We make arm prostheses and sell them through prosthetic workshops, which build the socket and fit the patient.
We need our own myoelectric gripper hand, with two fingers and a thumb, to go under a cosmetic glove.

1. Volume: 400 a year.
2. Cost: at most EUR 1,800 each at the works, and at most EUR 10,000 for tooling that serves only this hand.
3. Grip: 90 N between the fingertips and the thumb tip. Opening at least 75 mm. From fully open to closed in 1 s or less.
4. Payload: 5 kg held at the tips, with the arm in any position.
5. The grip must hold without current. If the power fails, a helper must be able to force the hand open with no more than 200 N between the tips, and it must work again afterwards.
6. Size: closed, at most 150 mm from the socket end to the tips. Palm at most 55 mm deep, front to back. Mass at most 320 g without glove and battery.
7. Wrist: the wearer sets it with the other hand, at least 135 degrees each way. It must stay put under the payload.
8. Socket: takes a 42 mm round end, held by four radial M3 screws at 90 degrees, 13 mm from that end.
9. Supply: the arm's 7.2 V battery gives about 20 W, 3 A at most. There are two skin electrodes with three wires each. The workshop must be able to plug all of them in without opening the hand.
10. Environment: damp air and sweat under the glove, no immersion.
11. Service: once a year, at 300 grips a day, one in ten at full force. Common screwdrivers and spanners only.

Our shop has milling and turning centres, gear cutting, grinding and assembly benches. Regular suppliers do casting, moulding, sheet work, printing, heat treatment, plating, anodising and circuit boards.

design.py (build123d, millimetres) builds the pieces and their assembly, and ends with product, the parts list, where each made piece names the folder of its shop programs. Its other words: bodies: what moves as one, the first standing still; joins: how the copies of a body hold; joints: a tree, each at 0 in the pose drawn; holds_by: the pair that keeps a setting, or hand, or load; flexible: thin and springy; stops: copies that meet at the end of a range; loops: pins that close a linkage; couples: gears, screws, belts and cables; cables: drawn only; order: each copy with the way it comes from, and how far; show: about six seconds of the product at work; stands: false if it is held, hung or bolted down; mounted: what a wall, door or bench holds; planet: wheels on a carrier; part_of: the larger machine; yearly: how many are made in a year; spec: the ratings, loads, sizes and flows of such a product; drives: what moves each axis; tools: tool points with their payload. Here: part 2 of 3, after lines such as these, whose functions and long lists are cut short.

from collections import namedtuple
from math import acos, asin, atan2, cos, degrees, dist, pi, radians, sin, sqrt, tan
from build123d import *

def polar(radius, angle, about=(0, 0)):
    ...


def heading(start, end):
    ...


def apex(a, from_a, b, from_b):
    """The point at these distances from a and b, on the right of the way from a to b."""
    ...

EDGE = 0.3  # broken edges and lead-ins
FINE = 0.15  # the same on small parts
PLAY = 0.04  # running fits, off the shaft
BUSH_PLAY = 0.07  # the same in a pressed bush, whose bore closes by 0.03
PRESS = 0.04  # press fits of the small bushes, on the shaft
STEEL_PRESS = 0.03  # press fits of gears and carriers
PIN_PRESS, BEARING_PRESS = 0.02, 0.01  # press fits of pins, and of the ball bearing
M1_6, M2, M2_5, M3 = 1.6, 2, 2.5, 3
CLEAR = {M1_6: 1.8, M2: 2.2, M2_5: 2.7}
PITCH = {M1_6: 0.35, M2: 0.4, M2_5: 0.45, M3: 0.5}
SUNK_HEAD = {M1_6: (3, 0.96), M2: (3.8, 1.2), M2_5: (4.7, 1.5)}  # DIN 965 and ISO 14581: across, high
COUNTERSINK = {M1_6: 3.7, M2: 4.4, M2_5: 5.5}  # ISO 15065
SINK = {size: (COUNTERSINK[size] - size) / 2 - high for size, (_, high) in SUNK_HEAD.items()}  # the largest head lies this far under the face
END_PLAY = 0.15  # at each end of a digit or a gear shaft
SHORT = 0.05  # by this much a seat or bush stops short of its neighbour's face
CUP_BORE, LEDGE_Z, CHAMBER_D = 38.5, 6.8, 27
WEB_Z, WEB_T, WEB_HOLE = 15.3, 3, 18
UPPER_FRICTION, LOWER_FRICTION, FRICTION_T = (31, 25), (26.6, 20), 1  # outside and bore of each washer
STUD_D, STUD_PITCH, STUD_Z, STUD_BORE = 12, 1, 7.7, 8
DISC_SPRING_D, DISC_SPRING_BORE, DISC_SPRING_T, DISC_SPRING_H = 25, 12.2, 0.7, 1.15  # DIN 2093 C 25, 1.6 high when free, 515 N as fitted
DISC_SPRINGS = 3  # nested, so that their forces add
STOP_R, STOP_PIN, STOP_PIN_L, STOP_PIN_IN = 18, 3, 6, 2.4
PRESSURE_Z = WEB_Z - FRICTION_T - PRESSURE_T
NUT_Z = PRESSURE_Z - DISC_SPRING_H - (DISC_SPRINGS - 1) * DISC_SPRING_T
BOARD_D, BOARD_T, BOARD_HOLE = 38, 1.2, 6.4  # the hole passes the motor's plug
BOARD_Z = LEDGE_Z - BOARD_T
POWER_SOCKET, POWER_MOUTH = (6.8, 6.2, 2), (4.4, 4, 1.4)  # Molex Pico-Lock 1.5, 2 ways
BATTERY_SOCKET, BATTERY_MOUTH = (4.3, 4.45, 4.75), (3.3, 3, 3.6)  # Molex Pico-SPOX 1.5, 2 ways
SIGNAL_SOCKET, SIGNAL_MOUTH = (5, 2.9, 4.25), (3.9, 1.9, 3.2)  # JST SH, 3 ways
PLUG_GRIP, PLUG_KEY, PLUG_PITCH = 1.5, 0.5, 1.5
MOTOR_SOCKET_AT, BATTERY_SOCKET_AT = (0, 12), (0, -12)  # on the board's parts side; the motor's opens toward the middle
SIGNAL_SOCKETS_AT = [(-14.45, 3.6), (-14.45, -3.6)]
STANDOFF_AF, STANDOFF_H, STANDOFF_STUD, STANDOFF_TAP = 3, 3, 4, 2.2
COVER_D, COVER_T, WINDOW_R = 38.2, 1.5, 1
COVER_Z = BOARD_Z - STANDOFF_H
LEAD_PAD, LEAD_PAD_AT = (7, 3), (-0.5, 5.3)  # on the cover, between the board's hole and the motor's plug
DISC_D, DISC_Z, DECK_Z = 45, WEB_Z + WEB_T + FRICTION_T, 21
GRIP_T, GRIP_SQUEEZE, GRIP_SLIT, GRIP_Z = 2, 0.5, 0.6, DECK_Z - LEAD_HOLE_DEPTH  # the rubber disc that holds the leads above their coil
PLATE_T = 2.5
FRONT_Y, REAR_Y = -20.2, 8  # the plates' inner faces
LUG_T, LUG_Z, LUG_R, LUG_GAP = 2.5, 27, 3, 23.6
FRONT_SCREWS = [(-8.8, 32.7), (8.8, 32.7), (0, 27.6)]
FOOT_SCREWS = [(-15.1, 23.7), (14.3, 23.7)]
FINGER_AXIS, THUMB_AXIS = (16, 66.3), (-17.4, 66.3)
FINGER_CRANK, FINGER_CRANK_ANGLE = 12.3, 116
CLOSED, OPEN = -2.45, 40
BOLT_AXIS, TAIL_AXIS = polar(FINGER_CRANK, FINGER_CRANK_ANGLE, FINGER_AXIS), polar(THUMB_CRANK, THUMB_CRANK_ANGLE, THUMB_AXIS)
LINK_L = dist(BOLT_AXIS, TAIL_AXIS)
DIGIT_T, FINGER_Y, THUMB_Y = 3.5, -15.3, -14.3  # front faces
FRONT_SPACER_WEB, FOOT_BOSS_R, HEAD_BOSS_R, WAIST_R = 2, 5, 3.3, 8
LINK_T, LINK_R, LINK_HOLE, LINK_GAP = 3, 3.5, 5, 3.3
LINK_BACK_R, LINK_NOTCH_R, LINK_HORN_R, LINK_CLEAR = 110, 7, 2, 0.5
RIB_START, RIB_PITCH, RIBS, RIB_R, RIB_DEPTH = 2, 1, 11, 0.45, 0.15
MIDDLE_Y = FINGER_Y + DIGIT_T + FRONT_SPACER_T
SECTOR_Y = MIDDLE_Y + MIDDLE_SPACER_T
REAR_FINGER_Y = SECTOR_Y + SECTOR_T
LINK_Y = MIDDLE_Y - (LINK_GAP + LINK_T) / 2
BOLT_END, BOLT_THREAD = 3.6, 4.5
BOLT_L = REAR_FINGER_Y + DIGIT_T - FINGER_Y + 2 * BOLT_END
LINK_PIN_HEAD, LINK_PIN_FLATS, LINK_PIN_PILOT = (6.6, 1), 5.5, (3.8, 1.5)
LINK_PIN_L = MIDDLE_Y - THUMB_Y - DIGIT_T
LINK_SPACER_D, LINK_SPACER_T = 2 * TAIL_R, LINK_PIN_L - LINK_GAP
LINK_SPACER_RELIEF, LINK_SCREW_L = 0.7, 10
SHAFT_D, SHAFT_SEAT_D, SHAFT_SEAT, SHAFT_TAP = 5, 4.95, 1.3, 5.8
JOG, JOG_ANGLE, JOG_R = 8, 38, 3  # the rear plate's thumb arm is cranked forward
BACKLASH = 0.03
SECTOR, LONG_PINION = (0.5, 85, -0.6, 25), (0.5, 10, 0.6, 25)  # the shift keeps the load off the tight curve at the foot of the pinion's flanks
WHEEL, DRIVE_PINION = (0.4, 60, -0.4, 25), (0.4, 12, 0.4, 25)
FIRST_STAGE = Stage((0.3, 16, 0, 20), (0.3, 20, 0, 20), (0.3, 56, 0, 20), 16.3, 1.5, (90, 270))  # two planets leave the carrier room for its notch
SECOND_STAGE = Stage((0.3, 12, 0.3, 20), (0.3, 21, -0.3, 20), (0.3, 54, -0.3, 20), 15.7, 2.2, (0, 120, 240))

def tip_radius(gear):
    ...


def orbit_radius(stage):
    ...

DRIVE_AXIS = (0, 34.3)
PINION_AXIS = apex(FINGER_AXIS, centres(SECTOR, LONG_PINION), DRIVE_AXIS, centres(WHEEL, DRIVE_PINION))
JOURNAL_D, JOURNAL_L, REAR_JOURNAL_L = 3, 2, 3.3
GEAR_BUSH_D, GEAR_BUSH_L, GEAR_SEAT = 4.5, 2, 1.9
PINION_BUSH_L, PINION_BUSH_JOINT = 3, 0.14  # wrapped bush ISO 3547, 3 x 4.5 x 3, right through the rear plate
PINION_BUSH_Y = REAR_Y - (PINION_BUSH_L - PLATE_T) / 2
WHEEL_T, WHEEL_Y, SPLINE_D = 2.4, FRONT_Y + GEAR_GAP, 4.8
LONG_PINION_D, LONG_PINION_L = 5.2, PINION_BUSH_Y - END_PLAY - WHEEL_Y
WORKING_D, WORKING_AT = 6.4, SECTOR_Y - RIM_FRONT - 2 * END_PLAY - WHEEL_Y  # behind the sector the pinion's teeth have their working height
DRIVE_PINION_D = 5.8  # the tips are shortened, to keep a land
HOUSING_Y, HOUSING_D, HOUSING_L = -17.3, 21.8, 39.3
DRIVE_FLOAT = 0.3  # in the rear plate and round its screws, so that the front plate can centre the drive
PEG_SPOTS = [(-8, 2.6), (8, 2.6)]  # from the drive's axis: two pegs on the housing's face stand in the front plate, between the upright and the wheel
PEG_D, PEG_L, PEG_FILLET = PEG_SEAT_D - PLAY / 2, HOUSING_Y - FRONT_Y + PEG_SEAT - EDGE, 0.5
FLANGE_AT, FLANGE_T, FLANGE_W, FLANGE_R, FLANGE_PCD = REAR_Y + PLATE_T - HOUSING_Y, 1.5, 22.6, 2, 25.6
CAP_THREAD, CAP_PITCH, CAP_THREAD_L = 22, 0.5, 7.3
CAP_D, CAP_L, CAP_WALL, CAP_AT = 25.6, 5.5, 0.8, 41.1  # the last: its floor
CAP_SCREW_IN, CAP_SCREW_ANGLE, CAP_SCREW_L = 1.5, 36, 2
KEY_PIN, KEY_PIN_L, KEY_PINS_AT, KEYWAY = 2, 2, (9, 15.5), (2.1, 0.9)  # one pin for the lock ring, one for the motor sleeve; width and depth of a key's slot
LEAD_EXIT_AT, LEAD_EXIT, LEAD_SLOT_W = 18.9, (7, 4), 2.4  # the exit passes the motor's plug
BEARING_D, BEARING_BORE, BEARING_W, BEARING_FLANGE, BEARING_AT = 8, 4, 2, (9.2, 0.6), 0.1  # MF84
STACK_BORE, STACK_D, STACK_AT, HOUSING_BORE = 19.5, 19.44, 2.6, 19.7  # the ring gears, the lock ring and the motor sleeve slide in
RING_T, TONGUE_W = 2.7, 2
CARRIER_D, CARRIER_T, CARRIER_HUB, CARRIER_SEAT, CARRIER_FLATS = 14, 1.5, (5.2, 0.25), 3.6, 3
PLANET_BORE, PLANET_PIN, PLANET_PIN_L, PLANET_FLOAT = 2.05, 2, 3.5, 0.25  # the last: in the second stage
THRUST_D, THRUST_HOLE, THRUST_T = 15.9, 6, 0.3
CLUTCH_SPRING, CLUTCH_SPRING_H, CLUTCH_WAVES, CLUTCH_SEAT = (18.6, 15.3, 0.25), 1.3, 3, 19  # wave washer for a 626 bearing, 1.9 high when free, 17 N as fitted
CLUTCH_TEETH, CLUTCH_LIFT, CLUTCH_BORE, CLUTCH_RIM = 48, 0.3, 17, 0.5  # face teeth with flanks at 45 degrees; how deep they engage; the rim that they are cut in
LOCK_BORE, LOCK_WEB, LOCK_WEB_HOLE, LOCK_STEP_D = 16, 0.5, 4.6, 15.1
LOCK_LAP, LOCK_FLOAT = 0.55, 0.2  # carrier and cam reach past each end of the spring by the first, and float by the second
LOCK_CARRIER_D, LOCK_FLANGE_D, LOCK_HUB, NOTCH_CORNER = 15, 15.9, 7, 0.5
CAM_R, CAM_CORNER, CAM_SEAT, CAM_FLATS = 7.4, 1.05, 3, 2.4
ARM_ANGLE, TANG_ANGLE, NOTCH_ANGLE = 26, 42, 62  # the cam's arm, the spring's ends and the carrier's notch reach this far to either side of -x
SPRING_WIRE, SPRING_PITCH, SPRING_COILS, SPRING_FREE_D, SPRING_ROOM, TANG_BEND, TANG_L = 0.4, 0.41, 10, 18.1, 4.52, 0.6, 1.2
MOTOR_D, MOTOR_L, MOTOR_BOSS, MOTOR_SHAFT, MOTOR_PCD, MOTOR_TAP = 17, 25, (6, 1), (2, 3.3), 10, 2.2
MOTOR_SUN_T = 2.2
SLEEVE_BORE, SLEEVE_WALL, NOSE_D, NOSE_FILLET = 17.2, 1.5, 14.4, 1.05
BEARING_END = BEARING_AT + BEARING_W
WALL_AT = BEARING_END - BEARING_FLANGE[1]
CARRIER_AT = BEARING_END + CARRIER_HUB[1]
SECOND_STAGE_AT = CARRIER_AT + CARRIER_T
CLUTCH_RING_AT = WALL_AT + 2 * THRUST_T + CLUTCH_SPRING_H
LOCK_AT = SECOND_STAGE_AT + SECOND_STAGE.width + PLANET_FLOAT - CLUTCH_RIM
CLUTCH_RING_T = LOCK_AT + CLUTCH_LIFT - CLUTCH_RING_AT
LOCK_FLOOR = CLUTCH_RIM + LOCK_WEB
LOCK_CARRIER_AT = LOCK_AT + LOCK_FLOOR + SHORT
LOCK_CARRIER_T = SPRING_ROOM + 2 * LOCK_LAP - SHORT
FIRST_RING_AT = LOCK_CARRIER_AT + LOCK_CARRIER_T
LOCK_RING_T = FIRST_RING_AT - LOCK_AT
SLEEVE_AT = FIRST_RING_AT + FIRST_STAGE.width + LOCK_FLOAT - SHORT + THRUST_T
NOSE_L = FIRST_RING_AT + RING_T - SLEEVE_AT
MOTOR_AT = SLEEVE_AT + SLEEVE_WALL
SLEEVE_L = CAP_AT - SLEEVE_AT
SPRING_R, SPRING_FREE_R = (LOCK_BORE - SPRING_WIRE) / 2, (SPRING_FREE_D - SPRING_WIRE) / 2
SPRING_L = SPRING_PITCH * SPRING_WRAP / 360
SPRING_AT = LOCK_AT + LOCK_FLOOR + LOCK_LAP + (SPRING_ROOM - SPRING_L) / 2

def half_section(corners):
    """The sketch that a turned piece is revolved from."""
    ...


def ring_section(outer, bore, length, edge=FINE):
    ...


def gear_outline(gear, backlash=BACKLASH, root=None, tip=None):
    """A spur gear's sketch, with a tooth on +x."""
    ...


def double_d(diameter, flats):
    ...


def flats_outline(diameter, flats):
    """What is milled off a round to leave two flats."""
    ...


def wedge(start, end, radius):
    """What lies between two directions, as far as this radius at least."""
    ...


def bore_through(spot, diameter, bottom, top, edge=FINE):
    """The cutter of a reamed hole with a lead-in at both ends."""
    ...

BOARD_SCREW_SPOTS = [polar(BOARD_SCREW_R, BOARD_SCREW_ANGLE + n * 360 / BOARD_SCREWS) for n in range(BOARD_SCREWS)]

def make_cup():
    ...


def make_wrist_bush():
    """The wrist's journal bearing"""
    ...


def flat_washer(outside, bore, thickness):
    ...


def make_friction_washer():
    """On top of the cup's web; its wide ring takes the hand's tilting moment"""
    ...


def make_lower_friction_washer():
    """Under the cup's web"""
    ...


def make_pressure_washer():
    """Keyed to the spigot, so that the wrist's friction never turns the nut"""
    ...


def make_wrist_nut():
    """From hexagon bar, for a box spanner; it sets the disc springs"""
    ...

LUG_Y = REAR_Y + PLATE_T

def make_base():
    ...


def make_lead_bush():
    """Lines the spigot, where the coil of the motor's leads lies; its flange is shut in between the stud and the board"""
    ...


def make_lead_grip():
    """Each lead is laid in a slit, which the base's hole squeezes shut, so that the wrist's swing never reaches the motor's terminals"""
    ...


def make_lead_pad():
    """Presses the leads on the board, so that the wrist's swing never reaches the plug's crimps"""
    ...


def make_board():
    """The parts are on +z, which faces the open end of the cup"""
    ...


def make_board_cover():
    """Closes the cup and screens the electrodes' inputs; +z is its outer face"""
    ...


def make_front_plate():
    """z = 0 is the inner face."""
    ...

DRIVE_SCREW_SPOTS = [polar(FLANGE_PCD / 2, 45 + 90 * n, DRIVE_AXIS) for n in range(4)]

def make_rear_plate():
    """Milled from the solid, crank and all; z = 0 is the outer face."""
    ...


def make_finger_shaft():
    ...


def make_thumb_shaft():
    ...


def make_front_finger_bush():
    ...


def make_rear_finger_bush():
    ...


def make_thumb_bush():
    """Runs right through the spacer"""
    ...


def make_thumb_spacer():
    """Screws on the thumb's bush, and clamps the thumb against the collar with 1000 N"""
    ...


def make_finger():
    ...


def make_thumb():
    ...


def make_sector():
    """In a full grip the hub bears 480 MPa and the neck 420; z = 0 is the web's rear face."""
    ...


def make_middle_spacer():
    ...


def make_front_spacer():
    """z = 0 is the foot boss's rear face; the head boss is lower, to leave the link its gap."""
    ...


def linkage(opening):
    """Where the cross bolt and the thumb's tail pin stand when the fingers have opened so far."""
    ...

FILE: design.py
def link_outline():
    """From the tail pin along +x to the cross bolt. The notch and its horn clear the front spacer's boss when the hand is fully open."""
    bolt, tail = linkage(OPEN)
    foot, head = (0, 0), (LINK_L, 0)
    boss = polar(FINGER_CRANK, heading(bolt, FINGER_AXIS) - heading(tail, bolt), head)
    rise = LINK_HORN_R - LINK_R - boss[1]
    horn = (boss[0] - sqrt((FOOT_BOSS_R + LINK_CLEAR + LINK_HORN_R) ** 2 - rise**2), LINK_HORN_R - LINK_R)
    notch = apex(horn, LINK_HORN_R + LINK_NOTCH_R, head, LINK_R + LINK_NOTCH_R)
    back = apex(head, LINK_R + LINK_BACK_R, foot, LINK_R + LINK_BACK_R)
    horn_end, notch_end = polar(LINK_HORN_R, heading(horn, notch), horn), polar(LINK_R, heading(head, notch), head)
    back_start, back_end = polar(LINK_R, heading(head, back), head), polar(LINK_R, heading(foot, back))
    with BuildSketch() as outline:
        with BuildLine():
            Line((0, -LINK_R), (horn[0], -LINK_R))
            RadiusArc((horn[0], -LINK_R), horn_end, -LINK_HORN_R)
            RadiusArc(horn_end, notch_end, LINK_NOTCH_R)
            ThreePointArc(notch_end, (LINK_L + LINK_R, 0), back_start)
            RadiusArc(back_start, back_end, LINK_BACK_R)
            ThreePointArc(back_end, (-LINK_R, 0), (0, -LINK_R))
        make_face()
        with Locations(*[polar(LINK_BACK_R - RIB_R + RIB_DEPTH, heading(back, head) - degrees((RIB_START + n * RIB_PITCH) / LINK_BACK_R), back) for n in range(RIBS)]):
            Circle(RIB_R, mode=Mode.SUBTRACT)
    return outline.sketch


def make_link():
    with BuildPart() as link:
        extrude(link_outline(), LINK_T)
        with Locations((0, 0), (LINK_L, 0)):
            Hole(LINK_HOLE / 2)
    return link.part


LINK_SLEEVE_SECTION = ring_section(LINK_HOLE - PLAY, M3, LINK_GAP)


def make_link_sleeve():
    """Clamped on the cross bolt; the link's upper eye turns on it"""
    with BuildPart() as sleeve:
        revolve(half_section(LINK_SLEEVE_SECTION), Axis.Z)
    return sleeve.part


LINK_PIN_SECTION = [(M2_5 / 2, -LINK_PIN_HEAD[1]), (LINK_PIN_HEAD[0] / 2, -LINK_PIN_HEAD[1], FINE), (LINK_PIN_HEAD[0] / 2, 0),
                    ((LINK_HOLE - PLAY) / 2, 0), ((LINK_HOLE - PLAY) / 2, LINK_GAP), ((LINK_PIN_PILOT[0] - PLAY) / 2, LINK_GAP),
                    ((LINK_PIN_PILOT[0] - PLAY) / 2, LINK_PIN_L + LINK_PIN_PILOT[1], FINE), (M2_5 / 2, LINK_PIN_L + LINK_PIN_PILOT[1])]


def make_link_pin():
    """Hardened. Its screw, at 1.1 N m, clamps the spacer on the thumb's tail with 2000 N"""
    with BuildPart() as pin:
        revolve(half_section(LINK_PIN_SECTION), Axis.Z)
        with BuildSketch():  # spanner flats
            add(flats_outline(LINK_PIN_HEAD[0], LINK_PIN_FLATS))
        extrude(amount=-LINK_PIN_HEAD[1], mode=Mode.SUBTRACT)
    return pin.part


LINK_SPACER_SECTION = [(LINK_PIN_PILOT[0] / 2, 0, LINK_SPACER_RELIEF), *ring_section(LINK_SPACER_D, LINK_PIN_PILOT[0], LINK_SPACER_T, SHORT)[1:]]


def make_link_spacer():
    """Hollowed toward the thumb, so that it stands on its rim"""
    with BuildPart() as spacer:
        revolve(half_section(LINK_SPACER_SECTION), Axis.Z)
    return spacer.part


BOLT_SHANK = M3 - PLAY / 2
BOLT_SECTION = [(0, 0), (M3 / 2, 0, 0.4), (M3 / 2, BOLT_THREAD), (BOLT_SHANK / 2, BOLT_THREAD),
                (BOLT_SHANK / 2, BOLT_L - BOLT_THREAD), (M3 / 2, BOLT_L - BOLT_THREAD), (M3 / 2, BOLT_L, 0.4), (0, BOLT_L)]


def make_cross_bolt():
    """A hardened stud with a ground shank, M3 at both ends; it takes the sector's torque to the fingers."""
    with BuildPart() as bolt:
        revolve(half_section(BOLT_SECTION), Axis.Z)
    return bolt.part


# ---------------------------------------------------------------- open gears; +z points to the rear

JOURNAL_R, REAR_JOURNAL_R = (JOURNAL_D - BUSH_PLAY) / 2, (JOURNAL_D - PLAY) / 2
PINION_SHAFT_END = LONG_PINION_L + REAR_JOURNAL_L
PINION_SHAFT_SECTION = [(0, -JOURNAL_L), (JOURNAL_R, -JOURNAL_L, FINE), (JOURNAL_R, 0), ((SPLINE_D + STEEL_PRESS) / 2, 0, FINE),
                        ((SPLINE_D + STEEL_PRESS) / 2, WHEEL_T), (LONG_PINION_D / 2, WHEEL_T), (LONG_PINION_D / 2, WORKING_AT - (WORKING_D - LONG_PINION_D) / 2),
                        (WORKING_D / 2, WORKING_AT), (WORKING_D / 2, LONG_PINION_L, FINE), (REAR_JOURNAL_R, LONG_PINION_L), (REAR_JOURNAL_R, PINION_SHAFT_END, EDGE), (0, PINION_SHAFT_END)]


def make_pinion_shaft():
    """Toothed from end to end; in front of the sector the teeth are turned down, and under the wheel further, to a spline."""
    with BuildPart() as shaft:
        revolve(half_section(PINION_SHAFT_SECTION), Axis.Z)
        extrude(gear_outline(LONG_PINION, tip=WORKING_D / 2 + SHORT), PINION_SHAFT_END + 1, both=True, mode=Mode.INTERSECT)
    return shaft.part


SPLINE_BORE = 4.4


def spline_outline():
    return gear_outline(LONG_PINION, backlash=0, root=SPLINE_BORE / 2, tip=SPLINE_D / 2)


def make_wheel():
    with BuildPart() as wheel:
        with BuildSketch():
            add(gear_outline(WHEEL))
            add(spline_outline(), mode=Mode.SUBTRACT)
        extrude(amount=WHEEL_T, dir=(0, 0, 1))
    return wheel.part


GEAR_BUSH_SECTION = ring_section(GEAR_BUSH_D + PRESS, JOURNAL_D, GEAR_BUSH_L)


def make_gear_bush():
    """Carries a journal in a blind seat of the front plate"""
    with BuildPart() as bush:
        revolve(half_section(GEAR_BUSH_SECTION), Axis.Z)
    return bush.part


# ---------------------------------------------------------------- drive; +z points to the rear, +y down

FLANGE_D = 2 * (sqrt(2) * (FLANGE_W / 2 - FLANGE_R) + FLANGE_R) + 0.2  # as turned
BEARING_SEAT = BEARING_D - BEARING_PRESS
HOUSING_SECTION = [(BEARING_SEAT / 2, 0), (HOUSING_D / 2, 0, EDGE), (HOUSING_D / 2, FLANGE_AT),
                   (FLANGE_D / 2, FLANGE_AT), (FLANGE_D / 2, FLANGE_AT + FLANGE_T), (CAP_THREAD / 2, FLANGE_AT + FLANGE_T),
                   (CAP_THREAD / 2, HOUSING_L, 0.4), (HOUSING_BORE / 2, HOUSING_L, FINE), (HOUSING_BORE / 2, MOTOR_AT + 0.5), (STACK_BORE / 2, MOTOR_AT),
                   (STACK_BORE / 2, STACK_AT), (CLUTCH_SEAT / 2, STACK_AT), (CLUTCH_SEAT / 2, WALL_AT), (BEARING_SEAT / 2, WALL_AT, FINE)]
HOUSING_PEGS = [(x, -z) for x, z in PEG_SPOTS]


def flange_outline():
    with BuildSketch() as outline:
        RectangleRounded(FLANGE_W, FLANGE_W, FLANGE_R)
    return outline.sketch


def make_housing():
    with BuildPart() as housing:
        revolve(half_section(HOUSING_SECTION), Axis.Z)
        with BuildSketch():  # the square flange
            add(flange_outline())
            with PolarLocations(FLANGE_PCD / 2, 4, 45):
                Circle((M1_6 + DRIVE_FLOAT) / 2, mode=Mode.SUBTRACT)
        extrude(amount=HOUSING_L, mode=Mode.INTERSECT)
        with BuildSketch(Plane((0, 0, LEAD_EXIT_AT), x_dir=(1, 0, 0), z_dir=(0, 1, 0))):
            SlotOverall(*LEAD_EXIT)
        extrude(amount=HOUSING_D, mode=Mode.SUBTRACT)
        with Locations(*[Plane((0, HOUSING_D / 2, station), z_dir=(0, 1, 0)) for station in KEY_PINS_AT]):
            Hole((KEY_PIN - PIN_PRESS) / 2, 3)
        with BuildSketch():  # the pegs carry the drive's front end in the front plate
            with Locations(*HOUSING_PEGS):
                Circle(PEG_D / 2)
        extrude(amount=-PEG_L)
        fillet(housing.edges(Select.LAST).group_by(Axis.Z)[-1], PEG_FILLET)
        chamfer(housing.edges().group_by(Axis.Z)[0], EDGE)
    return housing.part


CAP_RELIEF = (CAP_THREAD + 0.3, 1.5)
CAP_SECTION = [(0, 0), (CAP_D / 2, 0, EDGE), (CAP_D / 2, CAP_L, FINE), (CAP_THREAD / 2, CAP_L), (CAP_THREAD / 2, CAP_WALL + CAP_RELIEF[1]),
               (CAP_RELIEF[0] / 2, CAP_WALL + CAP_RELIEF[1]), (CAP_RELIEF[0] / 2, CAP_WALL), (0, CAP_WALL)]


def make_cap():
    """Bears on the motor sleeve, and so sets the clutch's spring at the far end of the stack; z = 0 is its outer face."""
    with BuildPart() as cap:
        revolve(half_section(CAP_SECTION), Axis.Z)
        with Locations(Plane((CAP_D / 2, 0, CAP_L - CAP_SCREW_IN), z_dir=(1, 0, 0))):
            Hole(M1_6 / 2, 3)
    return cap.part


OUTPUT_FRONT = WHEEL_Y - HOUSING_Y
OUTPUT_END, SEAT_AT = CARRIER_AT + CARRIER_T, BEARING_END - SHORT
OUTPUT_SECTION = [(0, OUTPUT_FRONT - JOURNAL_L), (JOURNAL_R, OUTPUT_FRONT - JOURNAL_L, FINE), (JOURNAL_R, OUTPUT_FRONT), (DRIVE_PINION_D / 2, OUTPUT_FRONT, FINE),
                  (DRIVE_PINION_D / 2, BEARING_AT, EDGE), (BEARING_BORE / 2, BEARING_AT), (BEARING_BORE / 2, SEAT_AT, 0.05),
                  ((CARRIER_SEAT + STEEL_PRESS) / 2, SEAT_AT), ((CARRIER_SEAT + STEEL_PRESS) / 2, OUTPUT_END, FINE), (0, OUTPUT_END)]


def make_output_shaft():
    """The drive pinion; its tail has two flats for the output carrier"""
    with BuildPart() as shaft:
        revolve(half_section(OUTPUT_SECTION), Axis.Z)
        extrude(gear_outline(DRIVE_PINION), HOUSING_L, both=True, mode=Mode.INTERSECT)
        with BuildSketch(Plane.XY.offset(SEAT_AT)):
            add(flats_outline(CARRIER_SEAT, CARRIER_FLATS))
        extrude(amount=CARRIER_T + 1, mode=Mode.SUBTRACT)
    return shaft.part


def planet_spots(stage):
    return [polar(orbit_radius(stage), angle) for angle in stage.angles]


PLANET_PIN_HOLE = PLANET_PIN - PIN_PRESS
OUTPUT_CARRIER_SECTION = [(CARRIER_FLATS / 2, -CARRIER_HUB[1]), (CARRIER_HUB[0] / 2, -CARRIER_HUB[1]), (CARRIER_HUB[0] / 2, 0),
                          (CARRIER_D / 2, 0, FINE), (CARRIER_D / 2, CARRIER_T, FINE), (CARRIER_FLATS / 2, CARRIER_T)]


def make_output_carrier():
    """The second stage's planet carrier"""
    with BuildPart() as carrier:
        revolve(half_section(OUTPUT_CARRIER_SECTION), Axis.Z)
        extrude(double_d(CARRIER_SEAT, CARRIER_FLATS), CARRIER_T, both=True, mode=Mode.SUBTRACT)
        with Locations(*planet_spots(SECOND_STAGE)):
            Hole(PLANET_PIN_HOLE / 2)
    return carrier.part


def ring_teeth_outline(stage):
    return gear_outline(stage.ring, backlash=-BACKLASH, root=stage.ring_tip_d / 2, tip=tip_radius(stage.ring) + stage.ring[0] / 4)


def ring_gear_section(bore):
    return [(bore / 2, 0), (STACK_D / 2, 0, FINE), (STACK_D / 2, RING_T, FINE), (bore / 2, RING_T)]


def make_ring_gear():
    """The first stage's; the motor sleeve's tongue keys it by a slot across its rear end"""
    with BuildPart() as ring:
        revolve(half_section(ring_gear_section(FIRST_STAGE.ring_tip_d - 1)), Axis.Z)
        extrude(ring_teeth_outline(FIRST_STAGE), RING_T, both=True, mode=Mode.SUBTRACT)
        with BuildSketch(Plane.XY.offset(RING_T)):
            Rectangle(KEYWAY[0], STACK_BORE)
        extrude(amount=-KEYWAY[1], mode=Mode.SUBTRACT)
    return ring.part


CLUTCH_RADII = (CLUTCH_BORE / 2 - CLUTCH_RIM, STACK_D / 2 + CLUTCH_RIM)  # each groove runs out at both sides of the rim
CLUTCH_DEPTHS = [CLUTCH_LIFT / 2 + pi * radius / CLUTCH_TEETH / 2 for radius in CLUTCH_RADII]  # and deepens outward, so that the flanks bear all along


def clutch_grooves(crest, side):
    """The cutters of the face teeth on a face that looks along z (side 1) or against it (side -1). The grooves of the one lie on the teeth of the other."""
    inner, outer = [Vector(radius, 0, crest - side * depth) for radius, depth in zip(CLUTCH_RADII, CLUTCH_DEPTHS)]
    with BuildPart() as groove:
        with BuildSketch(Plane(inner, x_dir=(0, 1, 0), z_dir=(side, 0, 0))):
            Polygon((0, 0), (CLUTCH_RIM, CLUTCH_RIM), (-CLUTCH_RIM, CLUTCH_RIM), align=None)
        extrude(amount=(outer - inner).length, dir=(outer - inner).normalized())
    return [Rot(0, 0, (n + (side > 0) / 2) * 360 / CLUTCH_TEETH) * groove.part for n in range(CLUTCH_TEETH)]


def clutch_ring_section(bore):
    return [(bore / 2, 0), (STACK_D / 2, 0, FINE), (STACK_D / 2, CLUTCH_RING_T), (CLUTCH_BORE / 2, CLUTCH_RING_T), (CLUTCH_BORE / 2, CLUTCH_RING_T - CLUTCH_RIM), (bore / 2, CLUTCH_RING_T - CLUTCH_RIM)]


def make_clutch_ring():
    """The second stage's ring gear. Only its face teeth hold it: under an overload it rides out of the lock ring's and turns, while back-lock and motor stand still"""
    with BuildPart() as ring:
        revolve(half_section(clutch_ring_section(SECOND_STAGE.ring_tip_d - 1)), Axis.Z)
        extrude(ring_teeth_outline(SECOND_STAGE), CLUTCH_RING_T, both=True, mode=Mode.SUBTRACT)
        add(clutch_grooves(CLUTCH_RING_T, 1), mode=Mode.SUBTRACT)
    return ring.part


CLUTCH_WASHER = (CLUTCH_SEAT - EDGE, CLUTCH_SPRING[1])


def make_clutch_washer():
    """On each side of the clutch's spring"""
    return flat_washer(*CLUTCH_WASHER, THRUST_T)


def bored_gear(gear, bore, width):
    with BuildPart() as wheel:
        extrude(gear_outline(gear), width, dir=(0, 0, 1))
        add(bore_through((0, 0), bore, 0, width), mode=Mode.SUBTRACT)
    return wheel.part


def make_planet():
    """The first stage's"""
    return bored_gear(FIRST_STAGE.planet, PLANET_BORE, FIRST_STAGE.width)


def make_output_planet():
    """The second stage's; hardened like its sun, since their flanks bear 800 MPa in a full grip"""
    return bored_gear(SECOND_STAGE.planet, PLANET_BORE, SECOND_STAGE.width)


def make_motor_sun():
    """Pressed on the knurled end of the motor's shaft"""
    return bored_gear(FIRST_STAGE.sun, MOTOR_SHAFT[0], MOTOR_SUN_T)


LOCK_SUN_AT = SECOND_STAGE_AT + PLANET_FLOAT
LOCK_SUN_T = LOCK_CARRIER_AT - LOCK_SUN_AT
LOCK_SUN_END = LOCK_SUN_T + LOCK_CARRIER_T - EDGE
LOCK_SUN_SECTION = [(0, 0), (tip_radius(SECOND_STAGE.sun), 0), (tip_radius(SECOND_STAGE.sun), LOCK_SUN_T), ((CAM_SEAT + PIN_PRESS) / 2, LOCK_SUN_T),
                    ((CAM_SEAT + PIN_PRESS) / 2, LOCK_SUN_END, FINE), (0, LOCK_SUN_END)]


def make_lock_sun():
    """The second stage's sun; its tail has two flats, and is pressed into the lock cam"""
    with BuildPart() as sun:
        revolve(half_section(LOCK_SUN_SECTION), Axis.Z)
        extrude(gear_outline(SECOND_STAGE.sun, tip=tip_radius(SECOND_STAGE.sun) + SHORT), LOCK_SUN_END, both=True, mode=Mode.INTERSECT)
        with BuildSketch(Plane.XY.offset(LOCK_SUN_T)):
            add(flats_outline(CAM_SEAT, CAM_FLATS))
        extrude(amount=LOCK_CARRIER_T, mode=Mode.SUBTRACT)
    return sun.part


def cam_outline():
    """A hub that turns in the lock carrier, and an arm between the spring's tangs, which meets each at its root."""
    hub, inset = (LOCK_HUB - PLAY) / 2, TANG_BEND + SPRING_WIRE / 2 + 2 * SHORT
    with BuildSketch() as outline:
        with Locations((-inset / sin(radians(ARM_ANGLE)), 0)):
            add(wedge(180 - ARM_ANGLE, 180 + ARM_ANGLE, CAM_R))
        Circle(CAM_R, mode=Mode.INTERSECT)
        Circle(hub)
        for side in (-1, 1):
            neck = polar(hub, 180 + side * (ARM_ANGLE - degrees(asin(inset / hub))))
            fillet(outline.vertices().sort_by_distance((*neck, 0))[0], CAM_CORNER)
    return outline.sketch


def make_lock_cam():
    """Turned by the load, either way, its arm pushes a tang outward, and so spreads the spring in the lock ring"""
    with BuildPart() as cam:
        extrude(cam_outline(), LOCK_CARRIER_T, dir=(0, 0, 1))
        extrude(double_d(CAM_SEAT, CAM_FLATS), LOCK_CARRIER_T, mode=Mode.SUBTRACT)
    return cam.part


LOCK_FLANGE_AT = LOCK_CARRIER_T - LOCK_LAP
LOCK_CARRIER_SECTION = [(LOCK_HUB / 2, 0, SHORT), (LOCK_CARRIER_D / 2, 0, FINE), (LOCK_CARRIER_D / 2, LOCK_FLANGE_AT), (LOCK_FLANGE_D / 2, LOCK_FLANGE_AT),
                        (LOCK_FLANGE_D / 2, LOCK_CARRIER_T), (LOCK_HUB / 2, LOCK_CARRIER_T)]


def notched_outline():
    """What the notch leaves of the lock carrier."""
    with BuildSketch() as outline:
        Circle(LOCK_BORE / 2)
        Circle(LOCK_HUB / 2, mode=Mode.SUBTRACT)
        add(wedge(180 - NOTCH_ANGLE, 180 + NOTCH_ANGLE, LOCK_BORE), mode=Mode.SUBTRACT)
        fillet(outline.vertices().filter_by(lambda corner: corner.X < 0 and corner.center().length < CAM_R), NOTCH_CORNER)
    return outline.sketch


def make_lock_carrier():
    """The first stage's carrier. A flank of its notch pushes a tang inward, which winds the spring free, and then drives the cam through that tang; its flange keeps the spring in"""
    with BuildPart() as carrier:
        revolve(half_section(LOCK_CARRIER_SECTION), Axis.Z)
        extrude(notched_outline(), LOCK_CARRIER_T, dir=(0, 0, 1), mode=Mode.INTERSECT)
        with Locations(*planet_spots(FIRST_STAGE)):
            Hole(PLANET_PIN_HOLE / 2)
    return carrier.part


LOCK_STEP_AT, LOCK_KEY_AT = LOCK_FLOOR + LOCK_LAP, KEY_PINS_AT[0] - LOCK_AT - 0.6  # the last: the end of its keyway

LOCK_RING_SECTION = [(CLUTCH_BORE / 2, 0), (STACK_D / 2, 0), (STACK_D / 2, LOCK_RING_T, FINE), (LOCK_BORE / 2, LOCK_RING_T, FINE), (LOCK_BORE / 2, LOCK_STEP_AT), (LOCK_STEP_D / 2, LOCK_STEP_AT),
                     (LOCK_STEP_D / 2, LOCK_FLOOR), (LOCK_WEB_HOLE / 2, LOCK_FLOOR), (LOCK_WEB_HOLE / 2, CLUTCH_RIM), (CLUTCH_BORE / 2, CLUTCH_RIM)]


def lock_keyway_outline():
    """Seen from outside; y runs along the ring."""
    with BuildSketch() as outline:
        with Locations((0, LOCK_KEY_AT + LOCK_RING_T / 2)):
            SlotCenterToCenter(LOCK_RING_T, KEYWAY[0], rotation=90)
    return outline.sketch


def make_lock_ring():
    """The spring's drum, keyed in the housing. Carrier and cam stop on its web, and the spring on the step above that; its face teeth hold the clutch ring"""
    with BuildPart() as ring:
        revolve(half_section(LOCK_RING_SECTION), Axis.Z)
        add(clutch_grooves(0, -1), mode=Mode.SUBTRACT)
        with BuildSketch(Plane.XZ.offset(-STACK_D / 2)):
            add(lock_keyway_outline())
        extrude(amount=KEYWAY[1], mode=Mode.SUBTRACT)
    return ring.part


def make_lock_spring():
    """The back-lock: a wrap spring, wound larger than the drum. It drags 4 N mm, and holds 520 at a friction of 0.08, 149 at 0.06.
    Its tangs may part by 46 degrees and close by 33: it works with 6 mm of wire too little or 4.5 too much, or worn by 0.1"""
    with BuildPart() as spring:
        with BuildLine() as wire:
            coil = Helix(SPRING_PITCH, SPRING_L, SPRING_R, mode=Mode.PRIVATE).rotate(Axis.Z, 180 + TANG_ANGLE)
            add(coil)
            for end, side in ((0, -1), (1, 1)):
                at_end, ahead = coil @ end, side * (coil % end)
                inward = -Vector(at_end.X, at_end.Y).normalized()
                root = at_end + TANG_BEND * (ahead + inward)
                TangentArc(at_end, root, tangent=ahead)
                Line(root, root + TANG_L * inward)
        path = wire.wire()
        with BuildSketch(Plane(path @ 0, z_dir=path % 0)):
            Circle(SPRING_WIRE / 2)
        sweep(path=path)
    return spring.part


def make_thrust_washer():
    """Behind the first stage's planets"""
    return flat_washer(THRUST_D, THRUST_HOLE, THRUST_T)


SLEEVE_SECTION = [(MOTOR_BOSS[0] / 2, 0), (STACK_D / 2, 0, FINE), (STACK_D / 2, SLEEVE_L, FINE),
                  (SLEEVE_BORE / 2, SLEEVE_L, FINE), (SLEEVE_BORE / 2, SLEEVE_WALL), (MOTOR_BOSS[0] / 2, SLEEVE_WALL, FINE)]
LEAD_SLOT_FLOOR = SLEEVE_BORE / 2 - 0.2
MOTOR_SCREW_SPOTS = [(-MOTOR_PCD / 2, 0), (MOTOR_PCD / 2, 0)]


def nose_outline():
    """The sleeve's nose, with the tongue that keys the first ring gear."""
    with BuildSketch() as outline:
        Circle(NOSE_D / 2)
        Rectangle(TONGUE_W, STACK_D, align=(Align.CENTER, Align.MAX))
        fillet(outline.vertices().filter_by(lambda corner: -NOSE_D / 2 < corner.Y < -TONGUE_W), NOSE_FILLET)
    return outline.sketch


def make_motor_sleeve():
    """Holds the motor, and presses the stack on the clutch's spring; its slot is the leads' way and takes a key pin"""
    with BuildPart() as sleeve:
        revolve(half_section(SLEEVE_SECTION), Axis.Z)
        with BuildSketch():
            Circle(STACK_BORE / 2)
            add(nose_outline(), mode=Mode.SUBTRACT)
        extrude(amount=NOSE_L, mode=Mode.SUBTRACT)
        with Locations(*[Plane((*spot, 0), z_dir=(0, 0, -1)) for spot in MOTOR_SCREW_SPOTS]):
            CounterSinkHole(CLEAR[M1_6] / 2, COUNTERSINK[M1_6] / 2, SLEEVE_WALL, 90)
        with Locations((0, LEAD_SLOT_FLOOR, 0)):
            Box(LEAD_SLOT_W, STACK_D, SLEEVE_L, align=(Align.CENTER, Align.MIN, Align.MIN), mode=Mode.SUBTRACT)
    return sleeve.part


# ---------------------------------------------------------------- bought parts

LEAD_R = MOTOR_D / 2 + 0.62
LEAD_OUTLET, LEAD_OUTLET_END, MOTOR_KNURL = (2.1, 1.1, 2.5), MOTOR_L - 1.3, 2.3


def make_motor():
    """The front face lies on z = 0"""
    with BuildPart() as motor:
        revolve(half_section([(MOTOR_SHAFT[0] / 2 + 0.02, -MOTOR_BOSS[1]), (MOTOR_BOSS[0] / 2 - 0.01, -MOTOR_BOSS[1], FINE), (MOTOR_BOSS[0] / 2 - 0.01, 0),
                              (MOTOR_D / 2, 0, EDGE), (MOTOR_D / 2, MOTOR_L, EDGE), (0, MOTOR_L), (0, MOTOR_L - 1), (MOTOR_SHAFT[0] / 2 + 0.02, MOTOR_L - 1)]), Axis.Z)
        with Locations((0, MOTOR_D / 2, LEAD_OUTLET_END - LEAD_OUTLET[2] / 2)):
            Box(LEAD_OUTLET[0], 2 * LEAD_OUTLET[1] - 0.2, LEAD_OUTLET[2])
        with Locations(*MOTOR_SCREW_SPOTS):
            Hole(M1_6 / 2, MOTOR_TAP)
    return motor.part


def make_motor_rotor():
    r, knurl, tip = MOTOR_SHAFT[0] / 2, (MOTOR_SHAFT[0] + PIN_PRESS) / 2, MOTOR_SHAFT[1]
    with BuildPart() as rotor:
        revolve(half_section([(0, -tip), (knurl, -tip, FINE), (knurl, MOTOR_KNURL - tip), (r, MOTOR_KNURL - tip), (r, MOTOR_L - 1.05), (0, MOTOR_L - 1.05)]), Axis.Z)
    return rotor.part


def plain_ring(outer, bore, length, edge=0.1):
    with BuildPart() as ring:
        revolve(half_section(ring_section(outer, bore, length, edge)), Axis.Z)
    return ring.part


def plain_pin(diameter, length, edge=0.2):
    with BuildPart() as pin:
        revolve(half_section([(0, 0), (diameter / 2, 0, edge), (diameter / 2, length, edge), (0, length)]), Axis.Z)
    return pin.part


BEARING_GAP = 5.6


def make_bearing_outer_ring():
    flange, step = BEARING_FLANGE[0] / 2, BEARING_W - BEARING_FLANGE[1]
    with BuildPart() as ring:
        revolve(half_section([(BEARING_GAP / 2, 0), (BEARING_D / 2, 0, 0.1), (BEARING_D / 2, step), (flange, step), (flange, BEARING_W), (BEARING_GAP / 2, BEARING_W)]), Axis.Z)
    return ring.part


def make_pinion_bush():
    """Takes four fifths of the sector's tooth load: 500 N and 56 MPa at a stall, of the 140 that it may turn under; its joint faces -x"""
    with BuildPart() as bush:
        revolve(half_section(ring_section(GEAR_BUSH_D, JOURNAL_D, PINION_BUSH_L)), Axis.Z)
        Box(GEAR_BUSH_D, PINION_BUSH_JOINT, PINION_BUSH_L, align=(Align.MAX, Align.CENTER, Align.MIN), mode=Mode.SUBTRACT)
    return bush.part


def make_clutch_spring():
    outside, bore, thickness = CLUTCH_SPRING
    wave = (CLUTCH_SPRING_H - thickness) / 2
    rims = [Spline([(*polar(diameter / 2, angle), wave * (1 + cos(radians(CLUTCH_WAVES * angle)))) for angle in range(0, 360, 10)], periodic=True) for diameter in (bore, outside)]
    with BuildPart() as spring:
        extrude(Face.make_surface_from_curves(*[rim.edge() for rim in rims]), thickness, dir=(0, 0, 1))
    return spring.part


def make_standoff():
    """The stud points to -z"""
    with BuildPart() as standoff:
        with BuildSketch():
            RegularPolygon(STANDOFF_AF / 2, 6, major_radius=False)
        extrude(amount=STANDOFF_H)
        add(Pos(0, 0, -STANDOFF_STUD) * plain_pin(M2, STANDOFF_STUD + 1))
        with Locations((0, 0, STANDOFF_H)):
            Hole(M2 / 2, STANDOFF_TAP)
    return standoff.part


def make_disc_spring():
    cone = DISC_SPRING_H - DISC_SPRING_T
    with BuildPart() as spring:
        revolve(half_section([(DISC_SPRING_BORE / 2, 0), (DISC_SPRING_D / 2, cone), (DISC_SPRING_D / 2, DISC_SPRING_H), (DISC_SPRING_BORE / 2, DISC_SPRING_T)]), Axis.Z)
    return spring.part


def cross_recess(top, span, depth):
    with BuildPart() as recess:
        with Locations((0, 0, top - depth)):
            Cone(span / 6, span / 2, depth, align=(Align.CENTER, Align.CENTER, Align.MIN))
        with BuildSketch():
            Rectangle(span, span / 4)
            Rectangle(span / 4, span)
        extrude(amount=2 * span, both=True, mode=Mode.INTERSECT)
    return recess.part


PAN_HEAD = {M1_6: (2.8, 0.85), M2_5: (4.5, 1.7)}
PAN_STANDARD = {M1_6: "JCIS 10-70 type 3", M2_5: "JIS B 1111"}


def pan_screw(size, length):
    across, high = PAN_HEAD[size]
    with BuildPart() as screw:
        with BuildSketch(Plane.XZ):
            with BuildLine():
                Polyline((0.2 * across, high), (0, high), (0, -length), (0.38 * size, -length), (size / 2, 0.12 * size - length), (size / 2, 0), (across / 2, 0),
                         (across / 2, 0.4 * high))
                ThreePointArc((across / 2, 0.4 * high), (0.39 * across, 0.8 * high), (0.2 * across, high))
            make_face()
        revolve(axis=Axis.Z)
        add(cross_recess(high, 0.58 * across, 0.7 * high), mode=Mode.SUBTRACT)
    return screw.part


def sunk_screw(size, length, lobes=None):
    """With a cross recess, or with a six-lobed socket (over its lobes, between them)."""
    across, high = SUNK_HEAD[size]
    with BuildPart() as screw:
        revolve(half_section([(0, 0), (0, -length), (size / 2, -length, 0.12 * size), (size / 2, -high), (across / 2, (across - size) / 2 - high), (across / 2, 0)]), Axis.Z)
        if lobes:
            with BuildSketch():
                Circle(lobes[0] / 2)
                with PolarLocations(lobes[1] / 2 + lobes[0] / 6, 6):
                    Circle(lobes[0] / 6, mode=Mode.SUBTRACT)
            extrude(amount=-0.4 * size, mode=Mode.SUBTRACT)
        else:
            add(cross_recess(0, 0.64 * across, 0.5 * size), mode=Mode.SUBTRACT)
    return screw.part


TORX_T8 = (2.4, 1.75)
DOME_NUT, DOME_NUT_THREAD = (5.5, 2.7, 4.6, 6.5), 3.8  # across flats, hexagon's height, dome, height
WASHER = (6, 3.2, 0.5)  # DIN 433 M3


def make_dome_nut():
    flats, hexagon, dome, high = DOME_NUT
    with BuildPart() as nut:
        with BuildSketch():
            RegularPolygon(flats / 2, 6, major_radius=False)
        extrude(amount=hexagon)
        revolve(half_section([(0, 0), (flats / 2 + 0.5, 0, 0.45), (flats / 2 + 0.5, hexagon, 0.45), (0, hexagon)]), Axis.Z, mode=Mode.INTERSECT)
        with BuildSketch(Plane.XZ):
            with BuildLine():
                Polyline((0, high), (0, hexagon), (dome / 2, hexagon), (dome / 2, high - dome / 2))
                RadiusArc((0, high), (dome / 2, high - dome / 2), dome / 2)
            make_face()
        revolve(axis=Axis.Z)
        Hole(M3 / 2, DOME_NUT_THREAD)
    return nut.part


def make_power_socket():
    """Lies on z = 0 and opens toward -y; the rib in its mouth is the key"""
    with BuildPart() as socket:
        Box(*POWER_SOCKET, align=(Align.CENTER, Align.CENTER, Align.MIN))
        with Locations((0, -POWER_SOCKET[1] / 2, POWER_SOCKET[2] / 2)):
            Box(*POWER_MOUTH, align=(Align.CENTER, Align.MIN, Align.CENTER), mode=Mode.SUBTRACT)
        with Locations((POWER_MOUTH[0] / 2, -POWER_SOCKET[1] / 2, (POWER_SOCKET[2] - POWER_MOUTH[2]) / 2)):
            Box(PLUG_KEY, POWER_MOUTH[1], PLUG_KEY, align=(Align.MAX, Align.MIN, Align.MIN))
    return socket.part


def make_motor_plug():
    """Drawn in the socket's own place"""
    with BuildPart() as plug:
        with Locations((0, -POWER_SOCKET[1] / 2, POWER_SOCKET[2] / 2)):
            Box(POWER_MOUTH[0] + 1.5, PLUG_GRIP, POWER_SOCKET[2] - 0.2, align=(Align.CENTER, Align.MAX, Align.CENTER))
            Box(POWER_MOUTH[0], POWER_MOUTH[1], POWER_MOUTH[2] + PIN_PRESS, align=(Align.CENTER, Align.MIN, Align.CENTER))
        with Locations((POWER_MOUTH[0] / 2, -POWER_SOCKET[1] / 2, 0)):
            Box(PLUG_KEY + 0.05, POWER_MOUTH[1], (POWER_SOCKET[2] - POWER_MOUTH[2]) / 2 + PLUG_KEY + 0.05, align=(Align.MAX, Align.MIN, Align.MIN), mode=Mode.SUBTRACT)
    return plug.part


def upright_socket(body, mouth):
    """Stands on z = 0 and opens upward; the mouth lies off the middle, as its key"""
    with BuildPart() as socket:
        Box(*body, align=(Align.CENTER, Align.CENTER, Align.MIN))
        with Locations((0, 0.15, body[2])):
            Box(*mouth, align=(Align.CENTER, Align.CENTER, Align.MAX), mode=Mode.SUBTRACT)
    return socket.part


# ---------------------------------------------------------------- places


def forward(spot, y, turn=0):
    """The piece's +z points to the front; turn is counter-clockwise, seen from the front."""
    return Pos(spot[0], y, spot[1]) * Rot(90, 0, 0) * Rot(0, 0, turn)


def rearward(spot, y, turn=0):
    return Pos(spot[0], y, spot[1]) * Rot(-90, 0, 0) * Rot(0, 0, -turn)


def in_drive(station, turn=0, spot=DRIVE_AXIS):
    return rearward(spot, HOUSING_Y + station, turn)


def meshed(turn, gear, other, toward):
    """The turn at which the other gear, lying that way, meshes with this one."""
    return toward + 180 + 180 / other[1] - (turn - toward) * gear[1] / other[1]


def planet_turn(stage, toward):
    return toward * (1 - stage.ring[1] / stage.planet[1])


def sun_turn(stage, carrier):
    toward = carrier + stage.angles[0]
    return meshed(planet_turn(stage, toward), stage.planet, stage.sun, toward + 180)


def planet_places(stage, carrier):
    """(turn, spot) of each planet."""
    return [(planet_turn(stage, carrier + angle), polar(orbit_radius(stage), carrier + angle, DRIVE_AXIS)) for angle in stage.angles]


def at(spot, y):
    return [spot[0], y, spot[1]]


PINION_TURN = meshed(0, SECTOR, LONG_PINION, heading(FINGER_AXIS, PINION_AXIS))
OUTPUT_TURN = meshed(PINION_TURN, WHEEL, DRIVE_PINION, heading(PINION_AXIS, DRIVE_AXIS))
LOCK_TURN = sun_turn(SECOND_STAGE, OUTPUT_TURN)
SPRING_TURN, CARRIER_TURN = LOCK_TURN + TANG_ANGLE - ARM_ANGLE, LOCK_TURN + NOTCH_ANGLE - ARM_ANGLE  # as after closing: one tang lies between the notch's flank and the cam's arm
FIRST_PLANETS, SECOND_PLANETS = planet_places(FIRST_STAGE, CARRIER_TURN), planet_places(SECOND_STAGE, OUTPUT_TURN)
ON_BOARD = Pos(0, 0, LEDGE_Z) * Rot(180, 0, 0)
CAP = forward(DRIVE_AXIS, HOUSING_Y + CAP_AT + CAP_WALL, CAP_SCREW_ANGLE)
FACE_Y = FRONT_Y - PLATE_T

if __name__ == "__main__":
    finger, planet, output_planet, clutch_washer, key_pin = make_finger(), make_planet(), make_output_planet(), make_clutch_washer(), plain_pin(KEY_PIN, KEY_PIN_L, 0.1)
    disc_spring, gear_bush, dome_nut, washer = make_disc_spring(), make_gear_bush(), make_dome_nut(), plain_ring(*WASHER)
    signal_socket, planet_pin = upright_socket(SIGNAL_SOCKET, SIGNAL_MOUTH), plain_pin(PLANET_PIN, PLANET_PIN_L, 0.1)
    frame_screw, drive_screw, standoff = pan_screw(M2_5, 5), pan_screw(M1_6, 8), make_standoff()
    plate_screw, motor_screw, cover_screw = sunk_screw(M2_5, 5), sunk_screw(M1_6, 3), sunk_screw(M2, 3)
    assembly = Compound(children=[
        Location() * make_cup(),  # Cup-1
        Pos(0, 0, WEB_Z + SHORT) * make_wrist_bush(),  # Wrist bush-1
        Pos(0, 0, WEB_Z + WEB_T) * make_friction_washer(),  # Friction washer-1
        Pos(0, 0, WEB_Z - FRICTION_T) * make_lower_friction_washer(),  # Lower friction washer-1
        ON_BOARD * make_board(),  # Controller board-1
        *[Pos(*spot, BOARD_Z) * Rot(180, 0, 0) * standoff for spot in BOARD_SCREW_SPOTS],  # Standoff
        Pos(0, 0, COVER_Z) * Rot(180, 0, 0) * make_board_cover(),  # Board cover-1
        *[Pos(*spot, COVER_Z - COVER_T + SINK[M2]) * Rot(180, 0, 0) * cover_screw for spot in BOARD_SCREW_SPOTS],  # Cover screw
        ON_BOARD * Pos(*MOTOR_SOCKET_AT, BOARD_T) * make_power_socket(),  # Power socket-1
        ON_BOARD * Pos(*BATTERY_SOCKET_AT, BOARD_T) * Rot(0, 0, 180) * upright_socket(BATTERY_SOCKET, BATTERY_MOUTH),  # Battery socket-1
        *[ON_BOARD * Pos(*spot, BOARD_T) * Rot(0, 0, 90) * signal_socket for spot in SIGNAL_SOCKETS_AT],  # Electrode socket
        ON_BOARD * Pos(*MOTOR_SOCKET_AT, BOARD_T) * make_motor_plug(),  # Motor plug-1
        ON_BOARD * Pos(*LEAD_PAD_AT, BOARD_T) * make_lead_pad(),  # Lead pad-1
        Location() * make_base(),  # Base-1
        Pos(0, 0, STUD_Z) * make_lead_bush(),  # Lead bush-1
        Pos(0, 0, GRIP_Z) * make_lead_grip(),  # Lead grip-1
        Pos(0, -STOP_R, DISC_Z + STOP_PIN_IN - STOP_PIN_L) * plain_pin(STOP_PIN, STOP_PIN_L),  # Stop pin-1
        Pos(0, 0, PRESSURE_Z) * make_pressure_washer(),  # Pressure washer-1
        *[Pos(0, 0, NUT_Z + n * DISC_SPRING_T) * disc_spring for n in range(DISC_SPRINGS)],  # Disc spring
        Pos(0, 0, NUT_Z) * Rot(180, 0, 0) * make_wrist_nut(),  # Wrist nut-1
        forward((0, 0), FRONT_Y) * make_front_plate(),  # Front plate-1
        forward((0, 0), LUG_Y) * make_rear_plate(),  # Rear plate-1
        *[forward(spot, FACE_Y + SINK[M2_5], 20) * plate_screw for spot in FRONT_SCREWS],  # Plate screw
        *[rearward(spot, LUG_Y + LUG_T) * frame_screw for spot in FOOT_SCREWS],  # Foot screw
        rearward(FINGER_AXIS, FRONT_Y - SHAFT_SEAT) * make_finger_shaft(),  # Finger shaft-1
        rearward(THUMB_AXIS, FRONT_Y - SHAFT_SEAT) * make_thumb_shaft(),  # Thumb shaft-1
        *[forward(spot, FACE_Y, 25) * frame_screw for spot in (FINGER_AXIS, THUMB_AXIS)],  # Pivot screw
        rearward(FINGER_AXIS, LUG_Y) * frame_screw,  # Pivot screw-3
        rearward(THUMB_AXIS, LUG_Y - JOG) * frame_screw,  # Pivot screw-4
        *[rearward(spot, FRONT_Y - GEAR_SEAT) * gear_bush for spot in (DRIVE_AXIS, PINION_AXIS)],  # Gear bush
        rearward(PINION_AXIS, PINION_BUSH_Y, 180) * make_pinion_bush(),  # Pinion bush-1
        *[forward(FINGER_AXIS, y + DIGIT_T) * finger for y in (FINGER_Y, REAR_FINGER_Y)],  # Finger
        forward(FINGER_AXIS, REAR_FINGER_Y) * make_sector(),  # Sector-1
        forward(FINGER_AXIS, SECTOR_Y) * make_middle_spacer(),  # Middle spacer-1
        forward(FINGER_AXIS, MIDDLE_Y) * make_front_spacer(),  # Front spacer-1
        rearward(FINGER_AXIS, FRONT_Y + END_PLAY) * make_front_finger_bush(),  # Front finger bush-1
        forward(FINGER_AXIS, REAR_Y - END_PLAY) * make_rear_finger_bush(),  # Rear finger bush-1
        rearward(BOLT_AXIS, FINGER_Y - BOLT_END) * make_cross_bolt(),  # Cross bolt-1
        forward(BOLT_AXIS, MIDDLE_Y) * make_link_sleeve(),  # Link sleeve-1
        forward(BOLT_AXIS, FINGER_Y) * washer,  # Washer-1
        rearward(BOLT_AXIS, REAR_FINGER_Y + DIGIT_T) * washer,  # Washer-2
        forward(BOLT_AXIS, FINGER_Y - WASHER[2], 10) * dome_nut,  # Dome nut-1
        rearward(BOLT_AXIS, REAR_FINGER_Y + DIGIT_T + WASHER[2], 10) * dome_nut,  # Dome nut-2
        forward(TAIL_AXIS, LINK_Y + LINK_T, heading(TAIL_AXIS, BOLT_AXIS)) * make_link(),  # Link-1
        forward(THUMB_AXIS, THUMB_Y + DIGIT_T) * make_thumb(),  # Thumb-1
        rearward(THUMB_AXIS, FRONT_Y + END_PLAY) * make_thumb_bush(),  # Thumb bush-1
        rearward(THUMB_AXIS, THUMB_Y + DIGIT_T) * make_thumb_spacer(),  # Thumb spacer-1
        forward(TAIL_AXIS, MIDDLE_Y) * make_link_pin(),  # Link pin-1
        rearward(TAIL_AXIS, THUMB_Y + DIGIT_T) * make_link_spacer(),  # Link spacer-1
        forward(TAIL_AXIS, THUMB_Y + SINK[M2_5]) * sunk_screw(M2_5, LINK_SCREW_L, TORX_T8),  # Link screw-1
        rearward(PINION_AXIS, WHEEL_Y, PINION_TURN) * make_pinion_shaft(),  # Pinion shaft-1
        rearward(PINION_AXIS, WHEEL_Y, PINION_TURN) * make_wheel(),  # Wheel-1
        in_drive(0) * make_housing(),  # Drive housing-1
        CAP * make_cap(),  # Drive cap-1
        in_drive(WALL_AT + THRUST_T) * make_clutch_spring(),  # Clutch spring-1
        *[in_drive(station) * clutch_washer for station in (WALL_AT, CLUTCH_RING_AT - THRUST_T)],  # Clutch washer
        *[rearward(spot, LUG_Y + FLANGE_T) * drive_screw for spot in DRIVE_SCREW_SPOTS],  # Drive screw
        CAP * Pos(CAP_THREAD / 2 + CAP_SCREW_L, 0, CAP_L - CAP_SCREW_IN) * Rot(0, 90, 0) * pan_screw(M1_6, CAP_SCREW_L),  # Cap screw-1
        *[in_drive(station) * Pos(0, HOUSING_D / 2, 0) * Rot(90, 0, 0) * key_pin for station in KEY_PINS_AT],  # Key pin
        in_drive(BEARING_AT) * make_bearing_outer_ring(),  # Bearing outer ring-1
        in_drive(BEARING_AT) * plain_ring(BEARING_GAP - 0.1, BEARING_BORE, BEARING_W),  # Bearing inner ring-1
        in_drive(0, OUTPUT_TURN) * make_output_shaft(),  # Output shaft-1
        in_drive(CARRIER_AT, OUTPUT_TURN) * make_output_carrier(),  # Output carrier-1
        *[in_drive(FIRST_RING_AT + FIRST_STAGE.width - PLANET_PIN_L, 0, spot) * planet_pin for _, spot in FIRST_PLANETS],  # Planet pin
        *[in_drive(CARRIER_AT + 2 * SHORT, 0, spot) * planet_pin for _, spot in SECOND_PLANETS],  # Planet pin
        *[in_drive(FIRST_RING_AT + SHORT, *place) * planet for place in FIRST_PLANETS],  # Planet
        *[in_drive(SECOND_STAGE_AT + PLANET_FLOAT / 2, *place) * output_planet for place in SECOND_PLANETS],  # Output planet
        in_drive(FIRST_RING_AT) * make_ring_gear(),  # Ring gear-1
        in_drive(CLUTCH_RING_AT) * make_clutch_ring(),  # Clutch ring-1
        in_drive(SLEEVE_AT - THRUST_T) * make_thrust_washer(),  # Thrust washer-1
        in_drive(LOCK_SUN_AT, LOCK_TURN) * make_lock_sun(),  # Lock sun-1
        in_drive(LOCK_CARRIER_AT, LOCK_TURN) * make_lock_cam(),  # Lock cam-1
        in_drive(LOCK_CARRIER_AT, CARRIER_TURN) * make_lock_carrier(),  # Lock carrier-1
        in_drive(SPRING_AT, SPRING_TURN) * make_lock_spring(),  # Lock spring-1
        in_drive(LOCK_AT) * make_lock_ring(),  # Lock ring-1
        in_drive(MOTOR_AT - MOTOR_SHAFT[1], sun_turn(FIRST_STAGE, CARRIER_TURN)) * make_motor_sun(),  # Motor sun-1
        in_drive(SLEEVE_AT) * make_motor_sleeve(),  # Motor sleeve-1
        in_drive(MOTOR_AT) * make_motor(),  # Motor-1
        in_drive(MOTOR_AT) * make_motor_rotor(),  # Motor rotor-1
        *[in_drive(SLEEVE_AT + SINK[M1_6]) * Pos(*spot) * Rot(180, 0, 0) * motor_screw for spot in MOTOR_SCREW_SPOTS],  # Motor screw
    ])


# ---------------------------------------------------------------- product


def made(name, material, finish, *threads, **more):
    return {name: {"folder": name.lower().replace(" ", "_"), "material": material, "finish": finish, **({"threads": list(threads)} if threads else {}), **more}}


def thread(male, size, start, end, pitch=None):
    return {"male": male, "d": size, "pitch": pitch or PITCH[size], "from": list(start), "to": list(end)}


def copies(name, first, last):
    return [f"{name}-{n}" for n in range(first, last + 1)]


def sunk(title, size, length, finish, grams):
    return {"bought": f"{title} M{size}x{length}", "material": "steel", "finish": finish, "grams": grams,
            "threads": [thread(True, size, (0, 0, -SUNK_HEAD[size][1]), (0, 0, -length))]}


def pan(size, length, finish, grams):
    return {"bought": f"cross-recess pan head screw {PAN_STANDARD[size]} M{size}x{length}", "material": "stainless steel", "finish": finish, "grams": grams,
            "threads": [thread(True, size, (0, 0, 0), (0, 0, -length))]}


def roller(diameter, length, grams):
    return {"bought": f"hardened bearing roller {diameter} x {length}, 100Cr6", "material": "bearing steel", "finish": "steel", "grams": grams}


def put(names, way, travel):
    return {"put": [names] if isinstance(names, str) else names, "from": way, "travel": travel}


def hinge(name, on, moves, spot, y, **more):
    return {"name": name, "type": "hinge", "on": on, "moves": moves, "at": at(spot, y), "axis": [0, 1, 0], **more}
